**Hand-over after the visit: H-layout quadcopter frame, 250 class**

The customer sells flying kits from a catalogue to school clubs, college labs and hobby shops. They want a bare H-layout quadcopter frame that buyers fit with their own motors, electronics and battery. Pupils crash, so a damaged arm must come off whole with a hand key, leaving the boards in place.

- **Volume and cost:** 3,000 kits a year, at a works cost of about €18.
- **Mass:** 100 g bare, 550 g ready to fly.
- **Storage:** bare frame in a box 240 × 240 × 85 mm inside.
- **Motors:** 2204 size, with a four-armed foot 25.6 mm across and 3 mm high under a 27.9 mm bell, and M3 holes on 16 and 19 mm. Also 1806 size, on 16 and 12 mm. Propellers are 127 mm.
- **Thrust:** 4.4 N at each motor. No motor seat may lift more than 2 mm at full thrust, or the controller hunts.
- **Electronics:** 36 mm square boards with M3 holes 30.5 mm apart. Four speed controllers, 22 × 17 × 7 mm, protected from knocks. XT30 plugs (10.2 × 5.2 mm) and servo plugs (7.9 × 2.6 mm) must pass between motors and boards.
- **Carried:** a three-cell pack of 190 g, a small flight camera looking ahead, and an 80 g recording camera about 40 mm high. At hover, about 13,000 rpm, at least half the propellers' shake must be kept from the recording camera.
- **Landing:** 550 g set down at 5 g, which is 13.5 N on each side. Leave 20 mm clear under the belly for grass.
- **Use:** sports halls and dry fields, with storage in unheated rooms.

The maker has a general light-manufacturing shop for machining, sheet work, printing and plastics. Outside suppliers cover castings, extrusions, composites, rubber, springs, fasteners and finishing.

**Design reasoning**

**What the frame has to survive**

Full thrust puts 2 × 4.4 = 8.8 N on each side. A hard landing puts 13.5 N on each side, so landing is the larger load and should stay out of the arms. Axes: x to the right, y to the tail, z up from the ground, with the origin midway between the motors.

**Where the four motors hang**

1. *Motor places.* Motors at x = ±90 and y = ±87 mm give a 250 mm diagonal. Propellers clear each other by 53 mm across and 47 mm lengthwise. With 30 mm pads the frame is 210 mm wide and 207 mm long, so it fits the box without folding joints.

2. *One T-shaped arm a side.* Two full-width spars, at nose and tail, would need a body about 195 mm long to reach both. A single root on each side lets the body end at 142 mm. The root sits forward, at y = −19, ahead of the boards and their plugs. The stem sweeps back 30° to meet the crossbar near its middle.

3. *Two plates an arm, 12 mm apart.* A single 3 mm plate would be strong enough, but the speed controllers would hang outside it. Between two plates a 7 mm controller is protected, with 5 mm to spare.

**Carbon or something cheaper**

4. *Carbon for the upper arm plates, phenolic laminate for the rest.* At €18 a kit laminate is the sheet to start from, but upper arm plates of it would have to be 2 mm thick and take the frame to 114 g. These two are 1.2 mm woven carbon instead: six plies, the second and fifth turned 45° for the swept stem. I take 45 GPa for this carbon and 8 GPa for laminate. By thickness cubed times modulus, the carbon's bending stiffness is 1.2³ × 45 = 78, against 2³ × 8 = 64 for the laminate; 1 mm carbon would have only 45. The lower arm plate is 1 mm laminate. The weakest stem section is 40 mm inboard of the motors, where window and small holes leave 11.8 mm. If the upper plate worked alone, it would see 8.8 × 40 × 6 / (11.8 × 1.2²) = 124 MPa, against roughly 400 MPa for the carbon. Inside corners of the outline have blends of 6 mm or more, because laminate cracks from sharp ones.

5. *Posts and pads.* Ten turned aluminium posts join each pair of plates: three round each motor and four at the fork. Every post axis is 2.6 mm from the edge, leaving 1.5 mm of plate outside the hole. The two side screw heads at a pad clear a 2204 foot by 0.1 mm, and the tip's head stands in a notch between its arms. The lower plate's 23 mm ring lets a key reach the motor screws.

**An arm that comes off with two screws**

6. *Root block.* Both plates screw to a milled aluminium block, 5 × 25 × 12 mm. Its spigot, 13.6 × 9 mm, sits in the body's side wall with 0.05 mm of play and sets the arm's pitch. A cable way of 11.2 × 6.6 mm passes either plug and keeps leads off the wall's edge.

7. *Arm against arm.* Two M2 screws pass through block and wall into cross ties shared with the other arm. The bending at the wall is 8.8 × 67 = 590 N·mm. About the block's upper edge, 6 mm above the screws, that is 49 N a screw, or 24 MPa on 2.07 mm².

**A body closed by its own walls**

8. *Width.* The body is 46 mm wide, with 43.6 mm between the walls. A 36 mm board has 3.8 mm each side, and in plan the propellers pass 5 mm outside the wall's tail corner.

9. *Tabs and ties.* Folded sheet metal would need bends and more mass. Instead deck and floor, both 1.2 mm, have tabs in the walls' slots, and five tubular ties draw the walls together. The ties are 43.5 mm long, 0.1 mm shorter than the plates are wide. With tolerances of 0.05 and 0.03 mm the walls always pinch, by at least 0.02 mm. The deck needs no screws. A nose plate bridges the floor's front opening under the front bow's screws.

**Keeping shake from the camera**

10. *On top, on rubber.* Slung below, a 40 mm camera with its mount and 20 mm of ground clearance would put the deck about 100 mm up, too tall for the box. On top, four hollow silicone dampers carry a small plate. I estimate 4.5 N/mm each, so 80 g swings at √(4 × 4500 / 0.08) / 2π = 75 Hz. Hover shakes at 217 Hz, of which about a seventh should pass.

**Landing loads kept out of the arms**

11. *Bows under the floor.* Four legs under the motors would push 6.75 N into each pad, half as much again as full thrust. Two nylon bows screw to the floor instead and hold two aluminium skids 78 mm apart. The bow's bar is 4.4 mm wide and, after draft, 3.1 mm high on average. It sees 7.1 × 22.5 × 6 / (4.4 × 3.1²) = 23 MPa, against about 45 MPa at yield for moist nylon. If a stone catches a skid midway between bows, the 3 × 0.5 mm tube sees 13.5 × 61.5 / 4 / 2.13 = 98 MPa, about half its yield.

**Leads and boards**

Motor leads drop through the upper plate's diamond openings to the speed controllers, whose own leads follow the stem and enter through the root block. Carbon conducts, so the buyer has to sleeve the motor leads where they pass it. Boards slide in at the open tail and are screwed from below. Wall windows reach their plugs, and the flight camera is tied in the open nose.

**Making it, at 3,000 a year**

- **Plates:** drilled and routed from sheet, the carbon ones by the outside supplier. Only deck and floor outlines and the spigot's seat get a finish cut. Both walls are one part, and each arm plate turns over to serve the other side.
- **Posts and ties:** turned and tapped; the ties start as drawn tube whose bore is already the thread's core hole.
- **Root blocks:** milled from flat bar.
- **Bows and skid tips:** injection moulded, with draft on the bows.
- **Dampers and skid rings:** pressed in rubber moulds.
- **Skids:** cut from tube and bent once.
- **Bought:** 62 M2 cap screws in three lengths and four M2 set screws.

**Putting it together**

1. Fit each skid's front ring and tip, slide it through the bows, lock it, and add the rear ring and tip.
2. Screw floor and nose plate to the bows.
3. Add the left wall, the ties and the left arm, which is built on the bench.
4. Button dampers and camera plate to the deck, and set it in the wall.
5. Close with the right wall, then fit the right arm.

For service, unplug an arm's leads and take out its two block screws. The rear bow's screws are reached through a wall window. The front pair needs the front root tie out first.

**Check against the brief**

- **Mass, 100 g:** missed. I estimate 104 g: arms 54, body 31, camera mount 11, undercarriage 8. Against 2 mm laminate, the carbon upper arm plates, at 49 cm² each, save 2 × 49 × (0.2 × 1.4 − 0.12 × 1.55) = 9.2 g, and top screws 1 mm shorter save 0.6 g. The last 4 g has to come out of the body's plates. Where they can spare it, under the arms' pull and the landing loads, has to be worked out, and the model doesn't have this change yet. The 550 g ready to fly leaves 446 g for the buyer's parts; to be tested.
- **Box:** met, at 210 × 207 mm and under 76 mm high with the camera plate at full travel.
- **Thrust, 4.4 N:** 124 MPa calculated in the carbon, against roughly 400 MPa; to be tested.
- **Seat lift, 2 mm:** estimated at 1.3 mm. With 2 mm laminate above I estimate 1.6 mm, at a stiffness for both plates of 64 + 8 = 72. With the carbon it is 78 + 8 = 86, and 1.6 × 72 / 86 = 1.3 mm. Carbon of 1 mm would give 1.6 × 72 / 53 = 2.2 mm, which is too much; to be tested.
- **Motors:** hole patterns met. The 0.1 mm beside a 2204 foot is no more than a screw's play in its hole, and the motor's own screws add as much, so the two can touch. The side posts have to move further from the motor, and that fit is to be tested. The 1806 needs washers under M2 screws in the 16 mm holes. A round foot over 24.2 mm would not fit.
- **Boards, controllers, plugs:** boards met, 36 mm in 43.6 mm, and controllers, 7 mm in 12 mm. Each plug passes the cable way alone, but an XT30 leaves only 6.6 − 5.2 = 1.4 mm for leads already through. An arm's two controllers have to share one XT30, which goes through first. The servo plugs then have 6.6 − 2.6 = 4 mm for the leads beside them, which has to be tried.
- **Battery and cameras:** the cameras have their places, but a pack longer than 73 mm overhangs the tail. Three-cell packs of 190 g are usually about 105 mm long, so the pack's place and the balance over the motors have to be worked out.
- **Camera shake:** to be tested. A lighter camera is isolated less.
- **Landing at 5 g:** calculated; to be tested.
- **Belly clearance, 20 mm:** met, 21.8 mm under the bows' knees and 24 mm under the wall lugs.
- **Dry fields, unheated rooms:** not shown. Nylon turns brittle in the cold, so the bows need a landing test at winter temperature. Bare aluminium can corrode against carbon in damp air; whether the posts and root blocks need anodising has to be settled.
- **Arm change:** met, with two screws and the boards in place.
- **Works cost, €18:** not costed. Carbon upper arm plates add to it, and their price has to be worked out against the €18; laminate elsewhere, shared left and right parts, tube ties and a screwless deck serve it.

design.py (build123d, millimetres) builds the pieces and their assembly, and ends with product, the parts list, where each made piece names the folder of its shop programs. Its other words: bodies: what moves as one, the first standing still; joins: how the copies of a body hold; joints: a tree, each at 0 in the pose drawn; springs: their two ends; order: each copy with the way it comes from, and how far; show: about six seconds of the product at work; carries: the load of its use; yearly: how many are made in a year; spec: the ratings, loads, sizes and flows of such a product; turn: leaves its place by turning; tools: tool points with their payload.

FILE: design.py
"""X runs to the right, y to the tail, z up; the origin lies on the ground, under the middle of the four motors."""
from math import cos, radians, sin, sqrt, tan

from build123d import *


# Plates and screws
LAMINATE, CARBON = "phenolic laminate", "carbon fibre"
UPPER_T = 1.2  # six plies of woven carbon, the second and fifth turned 45 degrees; at 1.0 a pad would lift over 2 mm at full thrust
LOWER_T = 1.0
PLATE_T = 1.2
EDGE_BREAK = 0.15  # routed on one face of each plate, and not drawn
WINDOW_R = 1.5
CORNER_R = 1.0
SCREW_D, SCREW_PITCH, TAP_DRILL = 2.0, 0.4, 1.6  # M2
HEAD_D, HEAD_H, KEY_AF, KEY_DEPTH = 3.8, 2.0, 1.5, 1.1  # ISO 4762
SHORT_SCREW, TOP_SCREW, BOW_SCREW, LONG_SCREW = 5, 5, 8, 10
SET_SCREW, SET_KEY_AF, SET_KEY_DEPTH = 4, 0.9, 1.5  # ISO 4026
THREAD_DEPTH = 5.8  # a screw enters 4 at most, which leaves room for the tap's lead
LEAD_IN = 0.3
MOUTH_D = 2.2  # the countersink of an M2 thread
PIN_HOLE_D, M2_CLEAR, M3_CLEAR = 1.6, 2.2, 3.2

# Heights above the ground
DECK_TOP = 55
FLOOR_TOP = 30
ARM_MID = 47
ARM_GAP = 12
DECK_Z, FLOOR_Z = DECK_TOP - PLATE_T, FLOOR_TOP - PLATE_T
UPPER_Z, LOWER_Z = ARM_MID + ARM_GAP / 2, ARM_MID - ARM_GAP / 2 - LOWER_T
ARM_TOP = UPPER_Z + UPPER_T

# Fuselage
BODY_W = 46
INNER_W = BODY_W - 2 * PLATE_T
TAB_L, RELIEF_D = 10, 1.8
TAB_PLAY, TAB_SLOT_RUN = 0.2, 9.6  # a slot takes the thickest sheet of the stock, and its round ends, this far apart, clear the tab's corners
DECK_TABS = (-41, 8, 62)
BOW_YS = (-29, 32.5)
FLOOR_TABS = (-58, 2, *BOW_YS)  # one at each landing bow
TIE_D, TIE_CHAMFER = 3.6, 0.15  # drawn tube whose bore is the thread's core hole
INNER_W_TOL, TIE_L_TOL = 0.05, 0.03  # either way
TIE_L = INNER_W - 0.1  # shorter by more than both tolerances, so that the walls always pinch deck and floor
TIE_DROP = TIE_D / 2 + 0.3
END_TIES = ((-68, FLOOR_Z - TIE_DROP), (53.5, FLOOR_Z - TIE_DROP), (68.5, DECK_Z - TIE_DROP))  # y, z: under the floor's ends and the deck's tail

# Arms
MOTOR_X, MOTOR_Y = 90, 87  # 250 diagonal
PAD_D, RING_BORE = 30, 23
MOTOR_FOOT_D = 25.6  # of a 2204 motor: four arms, 3 high, under a bell of 27.9 that begins above the screw heads; an 1806 is 23 across
POST_EDGE = 2.6  # from a post's axis to the edge, lest the laminate chip; a pad's tip and shoulders swell to give it
TIP_POST_R = 14  # its screw head stands in the notch between two arms of the motor's foot
SIDE_POST_R = (MOTOR_FOOT_D + HEAD_D) / 2 + 0.1  # their screw heads clear the motor's foot
SIDE_POST_X = PAD_D / 2 - POST_EDGE
SIDE_POST_Y = sqrt(SIDE_POST_R**2 - SIDE_POST_X**2)
SHAFT_HOLE = 6.5
MOTOR_HOLES = ((19, -45, M3_CLEAR), (16, 45, M3_CLEAR), (12, -45, M2_CLEAR))  # pitch, angle, hole: 2204 base; 1806 base, with M2 washers on the 16 pair
BAR_W = 21.5
FRONT_SPLAY, REAR_SPLAY = 10, 5
KNEE_R = 20
ARM_BLEND = 6  # of every inside corner of the outline; the laminate would crack from a sharper rear crotch
ROOT_Y, ROOT_L = -19, 25
SWEEP, SWEEP_X = 30, 28.5
FORK_POSTS = ((1, 62, -1), (1, 61.5, 1), (0, 64.8, 1), (1, 109.6, 1))  # front or rear bar, how far from its motor, at its right (-1) or left edge seen from there
STATIONS = (21, 37, 53)  # of the cut-outs, from the motor along its bar
DIAMOND_L, DIAMOND_W = 13.6, 9.8
OVAL_L, OVAL_W = 10, 7  # in the lower plate
STRAP_L, STRAP_W, STRAP_PITCH = 9, 3, 14  # ties for the speed controllers
STEM_WINDOW_H = 10
UPPER_STEM_WINDOWS = ((42.7, 56.2),)  # from x, to x
LOWER_STEM_WINDOWS = ((31.3, 40), (47.8, 60.8))
STEM_HOLE_X, STEM_HOLE_PITCH = 50, 20
FORK_WINDOWS = (((68.7, 8.7), (69.8, 0.5), (86.2, 9.8), (86.9, 19.2)), ((72.2, -5), (75, -21), (83.1, -16.5), (84.6, 2)))

# Posts and root blocks
POST_D, POST_END_D, POST_NECK_D = 4, 3.6, 3.2
POST_END_L, POST_NECK_AT, POST_BELLY_L, POST_CHAMFER = 1, 2.2, 4, 0.15
POST_COVE = ((POST_END_D / 2, POST_END_L), (POST_NECK_D / 2, POST_NECK_AT), (POST_D / 2, (ARM_GAP - POST_BELLY_L) / 2))  # radius, height
BLOCK_W = 5
ROOT_X, ROOT_PITCH = 26, 19  # of the plates' screws; the block's own screws, lie as far apart
SPIGOT_L, SPIGOT_W, SPIGOT_R, SPIGOT_H = 13.6, 9, 2, 1.6  # locates and clocks the arm in the wall, and lines the cable way
SPIGOT_PLAY = 0.05
CABLE_WAY_L, CABLE_WAY_W, CABLE_WAY_R = 11.2, 6.6, 1.8  # passes an XT30 plug (10.2 x 5.2) or a servo plug (7.9 x 2.6)
ROOT_TIES = tuple((ROOT_Y + way * ROOT_PITCH / 2, ARM_MID) for way in (-1, 1))  # a straight key reaches both past the fork's posts

# Wall: corners as y, z, radius
WALL_RAIL = 1.5  # stands above the deck and below the floor
WALL_TOP, WALL_BOTTOM, WALL_LUG = DECK_TOP + WALL_RAIL, FLOOR_Z - WALL_RAIL, 24
WALL_NOSE, WALL_BROW, WALL_HEEL, WALL_TAIL = -70.7, -50, 57, 71.5
WALL_OUTLINE = ((WALL_NOSE, WALL_LUG, 2.5), (-65, WALL_LUG, 2), (-61, WALL_BOTTOM, 3), (46, WALL_BOTTOM, 3), (50, WALL_LUG, 2),
                (WALL_HEEL, WALL_LUG, 2.5), (WALL_HEEL, 33, 8), (WALL_TAIL, 48, 3), (WALL_TAIL, WALL_TOP, 1),
                (WALL_BROW, WALL_TOP, 1.5), (WALL_BROW, 51, 3), (-41, 36, 7), (WALL_NOSE, 32, 2))  # the side view
WALL_WINDOWS = ((10.5, 42, 23, 16, 5), (38.5, 42, 23, 16, 5), (58.5, 46.5, 8, 7, 3))  # y, z, length, height, radius: for the stack's plugs, the bow screws' key and the aerials

# Deck
DECK_FRONT, DECK_REAR = -49, 70.5
SCALLOP_W, SCALLOP_DEPTH = 23, 2.2
DECK_HOLES = ((55.5, 8), (33.3, 12))  # y, diameter
DECK_TRAPEZOIDS = ((62.5, 8, 67.5, 15), (44, 15.5, 49, 6.5), (17.3, 8, 22.5, 15))  # front y and width, rear y and width
SIDE_WINDOW = ((6.4, 52.8), (12.5, 48.2), (12.5, 63.4), (6.4, 58.6))
BATTERY_SLOTS, BATTERY_SLOT_X, BATTERY_SLOT_L, BATTERY_SLOT_W = (19.3, 47.5), 17.4, 14.6, 3
DECK_EYE_D = 14
DECK_SLOT_OFFSET, DECK_SLOT_L, DECK_SLOT_W = 12.3, 14, 3.6
DECK_VENT_Y, DECK_VENT_L, DECK_VENT_W = -7, 12, 5

# Camera mount
MOUNT_Y = -25
DAMPER_PITCH_X, DAMPER_PITCH_Y = 31, 29
MOUNT_GAP = 13.4
MOUNT_Z = DECK_TOP + MOUNT_GAP
MOUNT_RIM, MOUNT_EYE_D = 7.3, 9.6
MOUNT_CROSS_SLOTS = ((10.2, 14, 2.6), (17, 15, 1.8))  # from the middle, length, width
MOUNT_LONG_SLOTS = ((11.2, 13, 3.4), (18.6, 13, 2))
FLANGE_D, FLANGE_H, COLLAR_H = 14.8, 2.2, 3
DAMPER_BORE, DAMPER_WAIST_D, BELLY_D = 6, 12, 15.6
BELLY_FROM, BELLY_TO, WAIST_AT = 3.4, 8.6, 9.6
DAMPER_SEAT_D, BEAD_D, BEAD_H = 9, 12, 1.8
NECK_GRIP, GROOVE_GRIP = 0.3, 0.2  # how tight a damper sits in its holes and on the plates' faces
DAMPER_MOUTH, DAMPER_ROOM = 7, 10.5
DAMPER_ROUND = 0.8
DAMPER_TRAVEL, DAMPER_ROCK = 2, 5

# Floor and nose plate
FLOOR_FRONT = -70.3
FLOOR_REAR = 54.5
NOSE_SLOTS, NOSE_SLOT_X = ((-64, 11, 3), (-50.3, 9.6, 2.2)), 11.2  # y, length, width
ARC_SLOT_Y, ARC_SLOT_R, ARC_SLOT_SPAN, ARC_SLOT_W = -54.8, 9, 48, 2.8
HATCH_W, HATCH_FRONT, HATCH_R = 29.4, -44, 2
HATCH_REAR = -8
HATCH_LUG_L, HATCH_LUG_W, HATCH_LUG_R = 7, 2, 1  # carry the floor round the front bow's screws
STACK_Y, STACK_PITCH = 11, 30.5  # flight controller, 30.5 mm square, M3: its stack slides in at the open tail and is screwed from below
STACK_SLOT_L, STACK_SLOT_W = 17, 9
TAIL_WINDOW_Y, TAIL_WINDOW_L, TAIL_WINDOW_W = 43.5, 28, 11
FLOOR_EYE_Y, FLOOR_EYE_D = 29, 13  # lightens the floor and clears the rear bow's gate mark
NOSE_W, NOSE_R = 27.2, 4
NOSE_EYE_Y, NOSE_EYE_D = -18.2, 20
NOSE_WINDOW_Y, NOSE_WINDOW_PITCH, NOSE_WINDOW_W, NOSE_WINDOW_L, NOSE_WINDOW_R = -37.2, 11.4, 9.2, 8, 2.4
NOSE_PIN_HOLE = (-9.6, -29.5)
EAR_W = 5

# Undercarriage
BOW_SCREW_PITCH = 33
TRACK = 78
SKID_D, SKID_WALL = 3, 0.5
SKID_BEND_Y, SKID_BEND_R, SKID_RISE, SKID_NOSE_L = -41, 12, 30, 6.5
SKID_REAR = 48
SKID_RING_D, SKID_RING_L, SKID_RING_ROUND = 6.4, 4.8, 0.6
SKID_Z = SKID_RING_D / 2
SLEEVE_PLAY, SOFT_GRIP = 0.2, 0.4  # a skid slides in the sleeves; its soft rings and tips sit tight
BOW_H = FLOOR_Z - SKID_Z
LEG_ANGLE, LEG_T, LEG_W, LEG_ROUND = 48, 2.8, 4, 0.8
LEG_TAPER, LEG_BLEND = 2.5, 4  # a leg thickens by this angle from its foot up, and runs into its knee with a radius
FLUTE_AT, FLUTE_L, FLUTE_W, FLUTE_DEPTH = 20.5, 19, 1.2, 1.8  # cores a leg out from behind, along its neutral line
KNEE_W, KNEE_H = 5, 7  # takes the bow's screw
BOW_BAR_T, BOW_BAR_W, BOW_BAR_BLEND = 3.2, 4.4, 2  # carries the legs' bending across, behind the nose plate's windows
LUG_D, LUG_H = 4.2, 5.6  # stands on each sleeve, and takes the skid's set screw
LUG_CORE = 3.2  # how deep its hole is moulded
SLEEVE_D, SLEEVE_L = 4.8, 7.6
DRAFT = 1.5
TIP_D, TIP_H = 3.3, 1.2
TIP_STEM_D, TIP_STEM_L, BARB_L, BARB_LAND = 1.7, 4, 1.6, 0.7


def along(start, angle, run, aside=0.0):
    """The point that lies run from start in the direction angle, and aside to the left of that line."""
    a = radians(angle)
    return start[0] + run * cos(a) - aside * sin(a), start[1] + run * sin(a) + aside * cos(a)


def meet(p, p_angle, q, q_angle):
    """Where two lines cross, each given by a point and its direction."""
    b = radians(q_angle)
    return along(p, p_angle, ((q[0] - p[0]) * sin(b) - (q[1] - p[1]) * cos(b)) / sin(radians(q_angle - p_angle)))


def rounded(corners, radius):
    """A polygon with rounded corners: one radius, or one for each corner."""
    with BuildSketch() as shape:
        with BuildLine():
            FilletPolyline(*corners, radius=radius, close=True)
        make_face()
    face = shape.face()
    return face if face.normal_at().Z > 0 else -face


def stem_y(x):
    """The middle line of the swept stem."""
    return ROOT_Y + (x - SWEEP_X) * tan(radians(SWEEP))


BARS = (((MOTOR_X, -MOTOR_Y), 90 + FRONT_SPLAY), ((MOTOR_X, MOTOR_Y), 270 - REAR_SPLAY))  # motor, and the way from it to the knee
PADS = [pad for pad, _ in BARS]
PAD_POSTS = [(x + across, y + out * y / MOTOR_Y) for x, y in PADS for across, out in ((0, TIP_POST_R), (-SIDE_POST_X, -SIDE_POST_Y), (SIDE_POST_X, -SIDE_POST_Y))]
POSTS = [*PAD_POSTS, *[along(*BARS[bar], run, side * (BAR_W / 2 - POST_EDGE)) for bar, run, side in FORK_POSTS]]
ROOT_SCREWS = [(ROOT_X, y) for y, _ in ROOT_TIES]
DAMPERS = [(i * DAMPER_PITCH_X / 2, MOUNT_Y + j * DAMPER_PITCH_Y / 2) for j in (-1, 1) for i in (-1, 1)]


def cut_outs(stations, aside=0.0):
    """Places along both bars, each turned with its bar."""
    return [Location(along(pad, way, run, aside), way) for pad, way in BARS for run in stations]


def arm_blank(stem_windows):
    """What the upper and the lower arm plate share: the T, its windows and its screw holes."""
    (front, up), (rear, down) = BARS
    front_in, front_out = along(front, up, 0, BAR_W / 2), along(front, up, 0, -BAR_W / 2)
    rear_in, rear_out = along(rear, down, 0, -BAR_W / 2), along(rear, down, 0, BAR_W / 2)
    stem_front, stem_rear = (SWEEP_X, ROOT_Y - ROOT_L / 2), (SWEEP_X, ROOT_Y + ROOT_L / 2)
    knee = meet(front_out, up, rear_out, down)
    root = BODY_W / 2  # this edge bears on the wall
    corners = [(root, stem_front[1]), stem_front, meet(stem_front, SWEEP, front_in, up), front_in, front_out, knee,
               rear_out, rear_in, meet(stem_rear, SWEEP, rear_in, down), stem_rear, (root, stem_rear[1])]
    with BuildSketch() as blank:
        add(rounded(corners, [KNEE_R if corner == knee else CORNER_R for corner in corners]))
        with Locations(*PADS):
            Circle(PAD_D / 2)
        with Locations(*PAD_POSTS):
            Circle(POST_EDGE)
        with GridLocations(0, 2 * MOTOR_Y - SIDE_POST_Y, 1, 2), Locations((MOTOR_X, 0)):
            Rectangle(PAD_D, SIDE_POST_Y)
        offset(amount=ARM_BLEND)  # out and back: rounds the inside corners
        offset(amount=-ARM_BLEND)
        for x0, x1 in stem_windows:
            add(rounded([(x, stem_y(x) + way * STEM_WINDOW_H / 2) for x, way in ((x0, -1), (x1, -1), (x1, 1), (x0, 1))], WINDOW_R), mode=Mode.SUBTRACT)
        for window in FORK_WINDOWS:
            add(rounded(window, WINDOW_R), mode=Mode.SUBTRACT)
        with Locations((STEM_HOLE_X, stem_y(STEM_HOLE_X))), GridLocations(0, STEM_HOLE_PITCH, 1, 2):
            Circle(PIN_HOLE_D / 2, mode=Mode.SUBTRACT)
        with Locations(*POSTS, *ROOT_SCREWS):
            Circle(M2_CLEAR / 2, mode=Mode.SUBTRACT)
    return blank.sketch


def make_upper_arm_plate():
    blank = arm_blank(UPPER_STEM_WINDOWS)
    diamond = rounded([(DIAMOND_L / 2, 0), (0, DIAMOND_W / 2), (-DIAMOND_L / 2, 0), (0, -DIAMOND_W / 2)], WINDOW_R)
    with BuildPart() as plate:
        with BuildSketch():
            add(blank)
            with Locations(*cut_outs(STATIONS)):
                add(diamond, mode=Mode.SUBTRACT)
        extrude(amount=UPPER_T)
        with Locations(*PADS):
            Hole(SHAFT_HOLE / 2)
            for pitch, angle, hole in MOTOR_HOLES:
                with PolarLocations(pitch / 2, 2, angle):
                    Hole(hole / 2)
    return plate.part


def make_lower_arm_plate():
    blank = arm_blank(LOWER_STEM_WINDOWS)
    with BuildPart() as plate:
        with BuildSketch():
            add(blank)
            with Locations(*cut_outs(STATIONS)):
                SlotOverall(OVAL_L, OVAL_W, mode=Mode.SUBTRACT)
            with Locations(*cut_outs(STATIONS[1:], STRAP_PITCH / 2), *cut_outs(STATIONS[1:], -STRAP_PITCH / 2)):
                SlotOverall(STRAP_L, STRAP_W, mode=Mode.SUBTRACT)
        extrude(amount=LOWER_T)
        with Locations(*PADS):
            Hole(RING_BORE / 2)
    return plate.part


def tapped_hole():
    """Half the section of an M2 thread that goes up from the origin, with its countersink."""
    return [(0, 0), (MOUTH_D / 2, 0), (SCREW_D / 2, (MOUTH_D - SCREW_D) / 2), (SCREW_D / 2, THREAD_DEPTH), (0, THREAD_DEPTH)]


def make_post():
    end, belly = POST_END_D / 2, POST_D / 2
    with BuildPart() as post:
        with BuildSketch(Plane.XZ):
            with BuildLine():
                Polyline((0, 0), (end - POST_CHAMFER, 0), (end, POST_CHAMFER), POST_COVE[0])
                ThreePointArc(*POST_COVE)
                Polyline(POST_COVE[-1], (belly, ARM_GAP / 2), (0, ARM_GAP / 2), (0, 0))
            make_face()
            Polygon(*tapped_hole(), align=None, mode=Mode.SUBTRACT)
        revolve(axis=Axis.Z)
        mirror(about=Plane.XY.offset(ARM_GAP / 2))
        Hole(TAP_DRILL / 2)
    return post.part


def make_cross_tie():
    with BuildPart() as tie:
        Cylinder(TIE_D / 2, TIE_L, align=(Align.CENTER, Align.CENTER, Align.MIN))
        chamfer(tie.edges().filter_by(GeomType.CIRCLE), TIE_CHAMFER)
        Hole(TAP_DRILL / 2)
        with BuildSketch(Plane.XZ):
            Polygon(*tapped_hole(), align=None)
            Polygon(*[(r, TIE_L - z) for r, z in reversed(tapped_hole())], align=None)
        revolve(axis=Axis.Z, mode=Mode.SUBTRACT)
    return tie.part


def make_root_block():
    """Its origin lies in the middle of the face that bears on the wall; x points outward."""
    with BuildPart() as block:
        Box(BLOCK_W, ROOT_L, ARM_GAP, align=(Align.MIN, Align.CENTER, Align.CENTER))
        with BuildSketch(Plane.YZ):
            RectangleRounded(SPIGOT_L, SPIGOT_W, SPIGOT_R)
        extrude(amount=-SPIGOT_H)
        with BuildSketch(Plane.YZ):
            RectangleRounded(CABLE_WAY_L, CABLE_WAY_W, CABLE_WAY_R)
        extrude(amount=BLOCK_W, both=True, mode=Mode.SUBTRACT)
        ends = block.faces().sort_by(Axis.X)
        chamfer([*ends[0].edges(), *ends[-1].edges()], LEAD_IN)
        with Locations(Plane.YZ), GridLocations(ROOT_PITCH, 0, 2, 1):
            Hole(M2_CLEAR / 2)
        for way in (-1, 1):
            with Locations(Plane((ROOT_X - BODY_W / 2, 0, way * ARM_GAP / 2), (0, 1, 0), (0, 0, way))), GridLocations(ROOT_PITCH, 0, 2, 1):
                CounterSinkHole(SCREW_D / 2, MOUTH_D / 2, THREAD_DEPTH, 90)
    return block.part


def make_wall():
    """Lies flat: its x is the frame's y, its y the height."""
    outline = rounded([c[:2] for c in WALL_OUTLINE], [c[2] for c in WALL_OUTLINE])
    with BuildPart() as wall:
        with BuildSketch():
            add(outline)
            for y, z, length, height, radius in WALL_WINDOWS:
                with Locations((y, z)):
                    RectangleRounded(length, height, radius, mode=Mode.SUBTRACT)
            with Locations((ROOT_Y, ARM_MID)):
                RectangleRounded(SPIGOT_L + SPIGOT_PLAY, SPIGOT_W + SPIGOT_PLAY, SPIGOT_R, mode=Mode.SUBTRACT)
            with Locations(*[(y, DECK_Z + PLATE_T / 2) for y in DECK_TABS], *[(y, FLOOR_Z + PLATE_T / 2) for y in FLOOR_TABS]):
                SlotCenterToCenter(TAB_SLOT_RUN, PLATE_T + TAB_PLAY, mode=Mode.SUBTRACT)
        extrude(amount=PLATE_T)
        with Locations(*END_TIES, *ROOT_TIES):
            Hole(M2_CLEAR / 2)
    return wall.part


def tabbed_blank(front, rear, tabs):
    """What deck and floor share: a strip between the walls, with tabs that are relieved at the root, and a scalloped front edge."""
    scallop_r = (SCALLOP_W**2 / 4 + SCALLOP_DEPTH**2) / (2 * SCALLOP_DEPTH)
    with BuildSketch() as blank:
        with Locations((0, (front + rear) / 2)):
            Rectangle(INNER_W, rear - front)
        with Locations(*[(0, y) for y in tabs]):
            RectangleRounded(BODY_W, TAB_L, LEAD_IN)
            with GridLocations(INNER_W, TAB_L + RELIEF_D, 2, 2):
                Circle(RELIEF_D / 2, mode=Mode.SUBTRACT)
        with Locations((0, front + SCALLOP_DEPTH - scallop_r)):
            Circle(scallop_r, mode=Mode.SUBTRACT)
    return blank.sketch


def make_deck():
    blank = tabbed_blank(DECK_FRONT, DECK_REAR, DECK_TABS)
    windows = [rounded([(-w0 / 2, y0), (w0 / 2, y0), (w1 / 2, y1), (-w1 / 2, y1)], CORNER_R) for y0, w0, y1, w1 in DECK_TRAPEZOIDS]
    windows += [rounded([(way * x, y) for x, y in SIDE_WINDOW], CORNER_R) for way in (-1, 1)]
    with BuildPart() as deck:
        with BuildSketch():
            add(blank)
            add(windows, mode=Mode.SUBTRACT)
            with Locations(*[(0, y) for y in BATTERY_SLOTS]), GridLocations(2 * BATTERY_SLOT_X, 0, 2, 1):
                SlotOverall(BATTERY_SLOT_L, BATTERY_SLOT_W, rotation=90, mode=Mode.SUBTRACT)
            with Locations((0, MOUNT_Y - DECK_SLOT_OFFSET)):
                SlotOverall(DECK_SLOT_L, DECK_SLOT_W, mode=Mode.SUBTRACT)
            with Locations((0, DECK_VENT_Y)):
                RectangleRounded(DECK_VENT_L, DECK_VENT_W, CORNER_R, mode=Mode.SUBTRACT)
        extrude(amount=PLATE_T)
        for y, d in (*DECK_HOLES, (MOUNT_Y, DECK_EYE_D)):
            with Locations((0, y)):
                Hole(d / 2)
        with Locations(*DAMPERS):
            Hole(DAMPER_SEAT_D / 2)
    return deck.part


def make_floor():
    blank = tabbed_blank(FLOOR_FRONT, FLOOR_REAR, FLOOR_TABS)
    arc = Edge.make_circle(ARC_SLOT_R, Plane((0, ARC_SLOT_Y - ARC_SLOT_R, 0)), 90 - ARC_SLOT_SPAN / 2, 90 + ARC_SLOT_SPAN / 2)
    side, lug, lug_front, lug_rear = HATCH_W / 2, HATCH_W / 2 - HATCH_LUG_W, BOW_YS[0] - HATCH_LUG_L / 2, BOW_YS[0] + HATCH_LUG_L / 2
    right = [(side, HATCH_FRONT, HATCH_R), *[(x, y, HATCH_LUG_R) for x, y in ((side, lug_front - HATCH_LUG_W), (lug, lug_front), (lug, lug_rear), (side, lug_rear + HATCH_LUG_W))],
             (side, HATCH_REAR, HATCH_R)]
    corners = [*right, *[(-x, y, radius) for x, y, radius in reversed(right)]]
    hatch = rounded([c[:2] for c in corners], [c[2] for c in corners])
    with BuildPart() as floor:
        with BuildSketch():
            add(blank)
            for y, length, width in NOSE_SLOTS:
                with Locations((0, y)), GridLocations(2 * NOSE_SLOT_X, 0, 2, 1):
                    SlotOverall(length, width, mode=Mode.SUBTRACT)
            SlotArc(arc, ARC_SLOT_W, mode=Mode.SUBTRACT)
            add(hatch, mode=Mode.SUBTRACT)
            with Locations((0, STACK_Y)):
                SlotOverall(STACK_SLOT_L, STACK_SLOT_W, rotation=90, mode=Mode.SUBTRACT)
            with Locations((0, TAIL_WINDOW_Y)):
                SlotOverall(TAIL_WINDOW_L, TAIL_WINDOW_W, mode=Mode.SUBTRACT)
        extrude(amount=PLATE_T)
        with Locations((0, STACK_Y)), GridLocations(STACK_PITCH, STACK_PITCH, 2, 2):
            Hole(M3_CLEAR / 2)
        with Locations(*[(0, y) for y in BOW_YS]), GridLocations(BOW_SCREW_PITCH, 0, 2, 1):
            Hole(M2_CLEAR / 2)
        with Locations((0, FLOOR_EYE_Y)):
            Hole(FLOOR_EYE_D / 2)
    return floor.part


def make_nose_plate():
    with BuildPart() as plate:
        with BuildSketch() as shape:
            with Locations((0, (HATCH_FRONT + NOSE_EYE_Y) / 2)):
                Rectangle(NOSE_W, NOSE_EYE_Y - HATCH_FRONT)
            fillet(shape.vertices().group_by(Axis.Y)[0], NOSE_R)
            with Locations((0, NOSE_EYE_Y)):
                Circle(NOSE_W / 2)  # the tail end
            with Locations((0, BOW_YS[0])):
                SlotCenterToCenter(BOW_SCREW_PITCH, EAR_W)
            fillet([v for v in shape.vertices() if abs(abs(v.X) - NOSE_W / 2) < 1e-3 and abs(v.Y - BOW_YS[0]) < EAR_W], CORNER_R)
            with Locations((0, NOSE_WINDOW_Y)), GridLocations(NOSE_WINDOW_PITCH, 0, 2, 1):
                RectangleRounded(NOSE_WINDOW_W, NOSE_WINDOW_L, NOSE_WINDOW_R, mode=Mode.SUBTRACT)
        extrude(amount=PLATE_T)
        with Locations((0, NOSE_EYE_Y)):
            Hole(NOSE_EYE_D / 2)
        with Locations(NOSE_PIN_HOLE):
            Hole(PIN_HOLE_D / 2)
        with Locations((0, BOW_YS[0])), GridLocations(BOW_SCREW_PITCH, 0, 2, 1):
            Hole(M2_CLEAR / 2)
    return plate.part


def make_camera_plate():
    with BuildPart() as plate:
        with BuildSketch():
            RectangleRounded(DAMPER_PITCH_X + 2 * MOUNT_RIM, DAMPER_PITCH_Y + 2 * MOUNT_RIM, MOUNT_RIM)
            for offset, length, width in MOUNT_CROSS_SLOTS:
                with GridLocations(0, 2 * offset, 1, 2):
                    SlotOverall(length, width, mode=Mode.SUBTRACT)
            for offset, length, width in MOUNT_LONG_SLOTS:
                with GridLocations(2 * offset, 0, 2, 1):
                    SlotOverall(length, width, rotation=90, mode=Mode.SUBTRACT)
        extrude(amount=PLATE_T)
        Hole(MOUNT_EYE_D / 2)
        with GridLocations(DAMPER_PITCH_X, DAMPER_PITCH_Y, 2, 2):
            Hole(DAMPER_SEAT_D / 2)
    return plate.part


def make_damper():
    """Of 30 Shore A, about 4.5 N/mm. Its origin lies on the deck's top face."""
    neck, bead, flange, belly, waist = (DAMPER_SEAT_D + NECK_GRIP) / 2, BEAD_D / 2, FLANGE_D / 2, BELLY_D / 2, DAMPER_WAIST_D / 2
    bore, mouth, room = DAMPER_BORE / 2, DAMPER_MOUTH / 2, DAMPER_ROOM / 2
    groove, soft = PLATE_T - GROOVE_GRIP, DAMPER_ROUND
    bottom, collar, seat, top = -PLATE_T - BEAD_H, MOUNT_GAP - COLLAR_H, MOUNT_GAP + groove, MOUNT_GAP + PLATE_T + FLANGE_H
    corners = [(mouth, bottom, 0), (bead, bottom, 1.5 * soft), (bead, -groove, 0), (neck, -groove, 0), (neck, 0, 0), (bead, 0, 0), (bead, BEAD_H, soft),
               (belly, BELLY_FROM, 2 * soft), (belly, BELLY_TO, soft), (waist, WAIST_AT, 0), (waist, collar, 0), (flange, collar, soft), (flange, MOUNT_GAP, soft),
               (neck, MOUNT_GAP, 0), (neck, seat, 0), (flange, seat, soft / 2), (flange, top, soft), (bore, top, 0),
               (bore, WAIST_AT, soft), (room, BELLY_TO - soft, soft), (room, BELLY_FROM + soft, soft), (mouth, BEAD_H, soft)]
    with BuildPart() as damper:
        with BuildSketch(Plane.XZ) as section:
            Polygon(*[c[:2] for c in corners], align=None)
            for r, z, radius in corners:
                if radius:
                    fillet(section.vertices().sort_by_distance((r, z, 0))[0], radius)
        revolve(axis=Axis.Z)
    return damper.part


BOW_TOP, LUG_TOP = (Plane(origin=(0, height, 0), x_dir=(1, 0, 0), z_dir=(0, 1, 0)) for height in (BOW_H, LUG_H))


def bow_moulding():
    """Lies as in its mould: the skids run along z, and its origin is midway between them."""
    foot, leg_way = (TRACK / 2, 0), 180 - LEG_ANGLE
    outer, inner = along(foot, leg_way, 0, -LEG_T / 2), along(foot, leg_way, 0, LEG_T / 2)
    knee_x, knee_y = (BOW_SCREW_PITCH - KNEE_W) / 2, BOW_H - KNEE_H
    shoulder, armpit = meet(outer, leg_way - LEG_TAPER / 2, (0, BOW_H), 0), meet(inner, leg_way + LEG_TAPER / 2, (0, knee_y), 0)
    with BuildPart() as bow:
        with BuildSketch() as legs:
            Polygon(inner, outer, shoulder, (knee_x, BOW_H), (knee_x, knee_y), armpit, align=None)
            fillet(legs.vertices().sort_by_distance((*armpit, 0))[0], LEG_BLEND)
            fillet(legs.vertices().sort_by_distance((knee_x, knee_y, 0))[0], 2 * LEG_ROUND)
            mirror(about=Plane.YZ)
        extrude(amount=LEG_W / 2, both=True, taper=DRAFT)
        sides = bow.faces().filter_by(Axis.Z)
        fillet([edge for side in sides for edge in side.edges() if edge.length > KNEE_H], LEG_ROUND)
        with BuildSketch(Plane.XY.offset(FLUTE_DEPTH - LEG_W / 2)):
            with Locations(Location(along(foot, leg_way, FLUTE_AT), leg_way)):
                SlotOverall(FLUTE_L, FLUTE_W)
            mirror(about=Plane.YZ)
        extrude(amount=-FLUTE_DEPTH, taper=-DRAFT, mode=Mode.SUBTRACT)
        with BuildSketch():
            with Locations((0, BOW_H)):
                Rectangle(BOW_SCREW_PITCH + KNEE_W / 2, BOW_BAR_T + BOW_BAR_BLEND, align=(Align.CENTER, Align.MAX))
            with Locations((0, BOW_H - BOW_BAR_T)):
                RectangleRounded(2 * (knee_x + LEG_ROUND), KNEE_H, BOW_BAR_BLEND + LEG_ROUND, align=(Align.CENTER, Align.MAX), mode=Mode.SUBTRACT)
        extrude(amount=-BOW_BAR_W, taper=DRAFT)
        with BuildSketch(LUG_TOP), GridLocations(TRACK, 0, 2, 1):
            Circle(LUG_D / 2)
        extrude(amount=-LUG_H)
        with BuildSketch(), GridLocations(TRACK, 0, 2, 1):
            Circle(SLEEVE_D / 2)
        extrude(amount=SLEEVE_L / 2, both=True, taper=DRAFT / 2)
        bore = (SKID_D + SLEEVE_PLAY) / 2
        for half in (Plane.XY, -Plane.XY):
            with Locations(half.offset(SLEEVE_L / 2)), GridLocations(TRACK, 0, 2, 1):
                CounterSinkHole(bore, bore + LEAD_IN, SLEEVE_L / 2, 90)
        with Locations(LUG_TOP), GridLocations(TRACK, 0, 2, 1):
            Hole(TAP_DRILL / 2, LUG_CORE)
        with Locations(BOW_TOP), GridLocations(BOW_SCREW_PITCH, 0, 2, 1):
            Hole(TAP_DRILL / 2, 2 * KNEE_H)
    return bow.part


def make_landing_bow():
    moulding = bow_moulding()
    with BuildPart() as bow:
        add(moulding)
        with Locations(BOW_TOP), GridLocations(BOW_SCREW_PITCH, 0, 2, 1):
            Hole(SCREW_D / 2, 2 * KNEE_H)
        with Locations(LUG_TOP), GridLocations(TRACK, 0, 2, 1):
            Hole(SCREW_D / 2, LUG_H)
    return bow.part


SKID_STRAIGHT = SKID_REAR - SKID_BEND_Y
SKID_BEND_END = along((0, SKID_BEND_R), -90 - SKID_RISE, SKID_BEND_R)
SKID_NOSE = along(SKID_BEND_END, 180 - SKID_RISE, SKID_NOSE_L)


def make_skid():
    """Its origin lies on the tube's axis, where the bend begins."""
    with BuildPart() as skid:
        with BuildLine(Plane.YZ):
            Line((SKID_STRAIGHT, 0), (0, 0))
            TangentArc((0, 0), SKID_BEND_END, tangent=(-1, 0))
            Line(SKID_BEND_END, SKID_NOSE)
        with BuildSketch(Plane.XZ.offset(-SKID_STRAIGHT)):
            Circle(SKID_D / 2)
            Circle(SKID_D / 2 - SKID_WALL, mode=Mode.SUBTRACT)
        sweep()
    return skid.part


def make_skid_ring():
    with BuildPart() as ring:
        Cylinder(SKID_RING_D / 2, SKID_RING_L)
        fillet(ring.edges().filter_by(GeomType.CIRCLE), SKID_RING_ROUND)
        Hole((SKID_D - SOFT_GRIP) / 2)
    return ring.part


def make_skid_tip():
    """Its origin lies on the tube's end; the stem, with two barbs, points down."""
    barb, upward = (SKID_D - 2 * SKID_WALL + SOFT_GRIP) / 2, (Align.CENTER, Align.CENTER, Align.MIN)
    with BuildPart() as tip:
        Cylinder(TIP_STEM_D / 2, TIP_STEM_L, align=(Align.CENTER, Align.CENTER, Align.MAX))
        with Locations(*[(0, 0, k * BARB_L - TIP_STEM_L) for k in range(2)]):
            Cone(TIP_STEM_D / 2, barb, BARB_L - BARB_LAND, align=upward)
            with Locations((0, 0, BARB_L - BARB_LAND)):
                Cylinder(barb, BARB_LAND, align=upward)
        Cylinder(TIP_D / 2, TIP_H, align=upward)
        fillet(tip.edges().sort_by(Axis.Z)[-1], TIP_H * 0.75)
    return tip.part


def make_screw(length):
    with BuildPart() as screw:
        Cylinder(SCREW_D / 2, length, align=(Align.CENTER, Align.CENTER, Align.MAX))
        Cylinder(HEAD_D / 2, HEAD_H, align=(Align.CENTER, Align.CENTER, Align.MIN))
        ends = screw.edges().filter_by(GeomType.CIRCLE).sort_by(Axis.Z)
        chamfer([ends[0], ends[-1]], SCREW_PITCH / 2)
        with BuildSketch(Plane.XY.offset(HEAD_H)):
            RegularPolygon(KEY_AF / 2, 6, major_radius=False)
        extrude(amount=-KEY_DEPTH, mode=Mode.SUBTRACT)
    return screw.part


def make_set_screw():
    with BuildPart() as screw:
        Cylinder(SCREW_D / 2, SET_SCREW, align=(Align.CENTER, Align.CENTER, Align.MAX))
        chamfer(screw.edges().sort_by(Axis.Z)[0], SCREW_PITCH / 2)
        with BuildSketch():
            RegularPolygon(SET_KEY_AF / 2, 6, major_radius=False)
        extrude(amount=-SET_KEY_DEPTH, mode=Mode.SUBTRACT)
    return screw.part


SIDES = (-1, 1)  # left, right
DOWN = (180, 0, 0)


def arm_place(side, z, thickness):
    """The left plate is the right one turned over."""
    return Location((0, 0, z)) if side > 0 else Location((0, 0, z + thickness), (0, 180, 0))


def across(side, x, y, z):
    """A place on that side of the fuselage, with its z axis pointing outward."""
    return Location((side * x, y, z), (0, side * 90, 0))


if __name__ == "__main__":
    upper, lower, post, block = make_upper_arm_plate(), make_lower_arm_plate(), make_post(), make_root_block()
    wall, tie, damper = make_wall(), make_cross_tie(), make_damper()
    bow, skid, ring, tip = make_landing_bow(), make_skid(), make_skid_ring(), make_skid_tip()
    short_screw, top_screw, bow_screw, long_screw = (make_screw(length) for length in (SHORT_SCREW, TOP_SCREW, BOW_SCREW, LONG_SCREW))
    set_screw = make_set_screw()
    ring_ys = [y + way * (SLEEVE_L + SKID_RING_L) / 2 for y, way in zip(BOW_YS, (-1, 1))]
    assembly = Compound(children=[
        Location((0, 0, FLOOR_Z)) * make_floor(),  # Floor-1
        Location((0, 0, FLOOR_TOP)) * make_nose_plate(),  # Nose plate-1
        Location((0, 0, DECK_Z)) * make_deck(),  # Deck-1
        *[Plane.YZ.offset(x).location * wall for x in (-BODY_W / 2, INNER_W / 2)],  # Wall
        *[Location((-TIE_L / 2, y, z), (0, 90, 0)) * tie for y, z in (*END_TIES, *ROOT_TIES)],  # Cross tie
        *[across(s, BODY_W / 2, y, z) * short_screw for s in SIDES for y, z in END_TIES],  # Tie screw
        *[Location((s * BODY_W / 2, ROOT_Y, ARM_MID), (0, 0, 90 - s * 90)) * block for s in SIDES],  # Root block
        *[across(s, BODY_W / 2 + BLOCK_W, y, z) * long_screw for s in SIDES for y, z in ROOT_TIES],  # Block screw
        *[arm_place(s, UPPER_Z, UPPER_T) * upper for s in SIDES],  # Upper arm plate
        *[arm_place(s, LOWER_Z, LOWER_T) * lower for s in SIDES],  # Lower arm plate
        *[Location((s * x, y, LOWER_Z + LOWER_T)) * post for s in SIDES for x, y in POSTS],  # Post
        *[Location((s * x, y, LOWER_Z), DOWN) * short_screw for s in SIDES for x, y in POSTS],  # Post screw
        *[Location((s * x, y, LOWER_Z), DOWN) * short_screw for s in SIDES for x, y in ROOT_SCREWS],  # Root screw
        *[Location((s * x, y, ARM_TOP)) * top_screw for s in SIDES for x, y in (*POSTS, *ROOT_SCREWS)],  # Top screw
        *[Location((x, y, DECK_TOP)) * damper for x, y in DAMPERS],  # Damper
        Location((0, MOUNT_Y, MOUNT_Z)) * make_camera_plate(),  # Camera plate-1
        *[Location((0, y, SKID_Z), (90, 0, 0)) * bow for y in BOW_YS],  # Landing bow
        *[Location((s * BOW_SCREW_PITCH / 2, y, z)) * bow_screw for y, z in zip(BOW_YS, (FLOOR_TOP + PLATE_T, FLOOR_TOP)) for s in SIDES],  # Bow screw
        *[Location((s * TRACK / 2, SKID_BEND_Y, SKID_Z)) * skid for s in SIDES],  # Skid
        *[Location((s * TRACK / 2, y, SKID_Z + SKID_D / 2 + SET_SCREW)) * set_screw for s in SIDES for y in BOW_YS],  # Set screw
        *[Location((s * TRACK / 2, y, SKID_Z), (90, 0, 0)) * ring for y in ring_ys for s in SIDES],  # Skid ring
        *[Location((s * TRACK / 2, SKID_BEND_Y + SKID_NOSE[0], SKID_Z + SKID_NOSE[1]), (90 - SKID_RISE, 0, 0)) * tip for s in SIDES],  # Skid tip
        *[Location((s * TRACK / 2, SKID_REAR, SKID_Z), (-90, 0, 0)) * tip for s in SIDES],  # Skid tip
    ])


def copies(name, first, last=None):
    return [f"{name}-{k}" for k in range(first, (last or first) + 1)]


def put(names, way, travel):
    return {"put": names, "from": way, "travel": travel}


def female(start, end):
    return {"male": False, "d": SCREW_D, "pitch": SCREW_PITCH, "from": start, "to": end}


def plate(folder, material=LAMINATE):
    return {"folder": folder, "material": material, "finish": "#2e2d30 plastic"}


def screw(length, standard="ISO4762"):
    return {"bought": f"{standard} M{SCREW_D:g}x{length}", "finish": "blackened steel"}  # those in aluminium are set with thread locker


ABOVE, BELOW, LEFT, RIGHT, AHEAD, BEHIND = [0, 0, 1], [0, 0, -1], [-1, 0, 0], [1, 0, 0], [0, -1, 0], [0, 1, 0]
THRUST = 4.4  # newtons at each pad: the most that a 2204 motor gives on three cells
LANDING = 13.5  # newtons at each skid: 550 g set down at 5 g
SKID_WAY = [0, -cos(radians(SKID_RISE)), sin(radians(SKID_RISE))]


def arm_steps(k, outward):
    """An arm is built on the bench, and goes onto the wall, or comes off it, by its spigot and two screws."""
    def own(name, count):
        return copies(name, (k - 1) * count + 1, k * count)

    posts, roots = len(POSTS), len(ROOT_SCREWS)
    return [{"group": f"arm {k}", "steps": [{"put": own("Lower arm plate", 1)}, put(own("Root block", 1), ABOVE, 15), put(own("Root screw", roots), BELOW, 10),
                                            put(own("Post", posts), ABOVE, 15), put(own("Post screw", posts), BELOW, 10),
                                            put(own("Upper arm plate", 1), ABOVE, 15), put(own("Top screw", posts + roots), ABOVE, 10)]},
            put([f"@arm {k}"], outward, 20),
            put(own("Block screw", roots), outward, 80)]


def skid_steps(k):
    """A skid takes its front ring and tip, and slides through the front bow from the nose."""
    return [{"group": f"skid {k}", "steps": [{"put": copies("Skid", k)}, put(copies("Skid ring", k), BEHIND, 95), put(copies("Skid tip", k), SKID_WAY, 10)]},
            put([f"@skid {k}"], AHEAD, 100)]


product = {
    "name": "H quadcopter frame 250",
    "yearly": 3000,
    "pieces": {
        "Floor": plate("floor"),
        "Nose plate": plate("nose_plate"),
        "Deck": plate("deck"),
        "Wall": plate("wall"),
        "Upper arm plate": plate("upper_arm_plate", CARBON),
        "Lower arm plate": plate("lower_arm_plate"),
        "Camera plate": plate("camera_plate"),
        "Cross tie": {"folder": "cross_tie", "material": "aluminium 6061-T6", "finish": "aluminium",
                      "threads": [female([0, 0, 0], [0, 0, THREAD_DEPTH]), female([0, 0, TIE_L], [0, 0, TIE_L - THREAD_DEPTH])]},
        "Post": {"folder": "post", "material": "aluminium 6061-T6", "finish": "aluminium",
                 "threads": [female([0, 0, 0], [0, 0, THREAD_DEPTH]), female([0, 0, ARM_GAP], [0, 0, ARM_GAP - THREAD_DEPTH])]},
        "Root block": {"folder": "root_block", "material": "aluminium 6061-T6", "finish": "aluminium"},
        "Damper": {"folder": "damper", "material": "silicone", "finish": "black rubber"},
        "Landing bow": {"folder": "landing_bow", "material": "PA6", "finish": "black plastic",
                        "threads": [female([s * TRACK / 2, LUG_H, 0], [s * TRACK / 2, SKID_D / 2, 0]) for s in SIDES]},
        "Skid": {"folder": "skid", "material": "aluminium 5052-H32", "finish": "aluminium"},
        "Skid ring": {"folder": "skid_ring", "material": "rubber EPDM", "finish": "black rubber"},
        "Skid tip": {"folder": "skid_tip", "material": "TPU", "finish": "dark grey plastic"},
        "Tie screw": screw(SHORT_SCREW),
        "Post screw": screw(SHORT_SCREW),
        "Root screw": screw(SHORT_SCREW),
        "Top screw": screw(TOP_SCREW),
        "Bow screw": screw(BOW_SCREW),
        "Block screw": screw(LONG_SCREW),
        "Set screw": screw(SET_SCREW, "ISO4026"),
    },
    "bodies": {"frame": ["Floor-1"], "camera mount": ["Camera plate-1"]},
    "joins": [
        *[[damper, held, "snap"] for damper in copies("Damper", 1, 4) for held in ("Deck-1", "Camera plate-1")],
        *[[f"Skid-{k}", held, "press"] for k in (1, 2) for held in (f"Skid ring-{k}", f"Skid ring-{k + 2}", f"Skid tip-{k}", f"Skid tip-{k + 2}")],
    ],
    # The rubber alone guides the camera plate and ends its travel; besides this heave and pitch, it lets the plate roll and shear
    "joints": [{"name": "camera", "type": "turn-slide", "on": "frame", "moves": "camera mount", "at": [0, MOUNT_Y, MOUNT_Z], "axis": [0, 0, 1], "about": [1, 0, 0],
                "range": {"slide": [-DAMPER_TRAVEL, DAMPER_TRAVEL], "turn": [-DAMPER_ROCK, DAMPER_ROCK]}}],
    # Each damper is spring, damping and fastening in one
    "springs": [{"copy": f"Damper-{k}", "from": ["frame", [x, y, DECK_TOP]], "to": ["camera mount", [x, y, MOUNT_Z]]} for k, (x, y) in enumerate(DAMPERS, 1)],
    "order": [
        {"put": ["Landing bow-1"]},
        *skid_steps(1),
        *skid_steps(2),
        put(["Landing bow-2"], BEHIND, 25),
        put(copies("Set screw", 1, 4), ABOVE, 8),
        put(copies("Skid ring", 3, 4), BEHIND, 20),
        put(copies("Skid tip", 3, 4), BEHIND, 10),
        put(["Floor-1"], ABOVE, 20),
        put(["Nose plate-1"], ABOVE, 20),
        put(copies("Bow screw", 1, 4), ABOVE, 12),
        put(["Wall-1"], LEFT, 30),
        put(copies("Cross tie", 1, 5), RIGHT, 60),
        put(copies("Tie screw", 1, 3), LEFT, 10),
        *arm_steps(1, LEFT),
        {"group": "deck", "steps": [{"put": ["Deck-1"]}, put(copies("Damper", 1, 4), ABOVE, 15), put(["Camera plate-1"], ABOVE, 15)]},
        put(["@deck"], RIGHT, 60),
        put(["Wall-2"], RIGHT, 30),
        put(copies("Tie screw", 4, 6), RIGHT, 10),
        *arm_steps(2, RIGHT),
    ],
    "show": [*[{"move": {"camera.slide": share * DAMPER_TRAVEL}, "seconds": 0.6} for share in (-1, 1, -0.6, 0.3, 0)],
             *[{"move": {"camera.turn": share * DAMPER_ROCK}, "seconds": 0.75} for share in (1, -1, 0.5, 0)]],
    # The kit has no drives and no cables. The builder's 11.1 V pack lies on the deck, the boards stack on the floor, and the speed
    # controllers lie between the arm plates; their leads enter through each root block's spigot, and touch no edge of the wall.
    "tools": [{"on": "Camera plate-1", "at": [0, MOUNT_Y, MOUNT_Z + PLATE_T], "payload_kg": 0.08}],
    "carries": [{"on": ["Deck-1"], "newtons": 1.9}, {"on": ["Camera plate-1"], "newtons": 0.8}],  # a 3S 2200 mAh pack, and an 80 g camera
    "spec": {"grams": 100, "size": [2 * MOTOR_X + PAD_D, None, None], "mates": [["Floor-1", f"holes {STACK_PITCH}"]],
             "loads": [*[{"on": f"Upper arm plate-{k}", "newtons": THRUST, "way": ABOVE, "at": [side * x, y, ARM_TOP]} for k, side in enumerate(SIDES, 1) for x, y in PADS],
                       *[{"on": f"Skid-{k}", "newtons": LANDING, "way": ABOVE, "at": [side * TRACK / 2, 0, SKID_Z - SKID_D / 2]} for k, side in enumerate(SIDES, 1)]]},
}
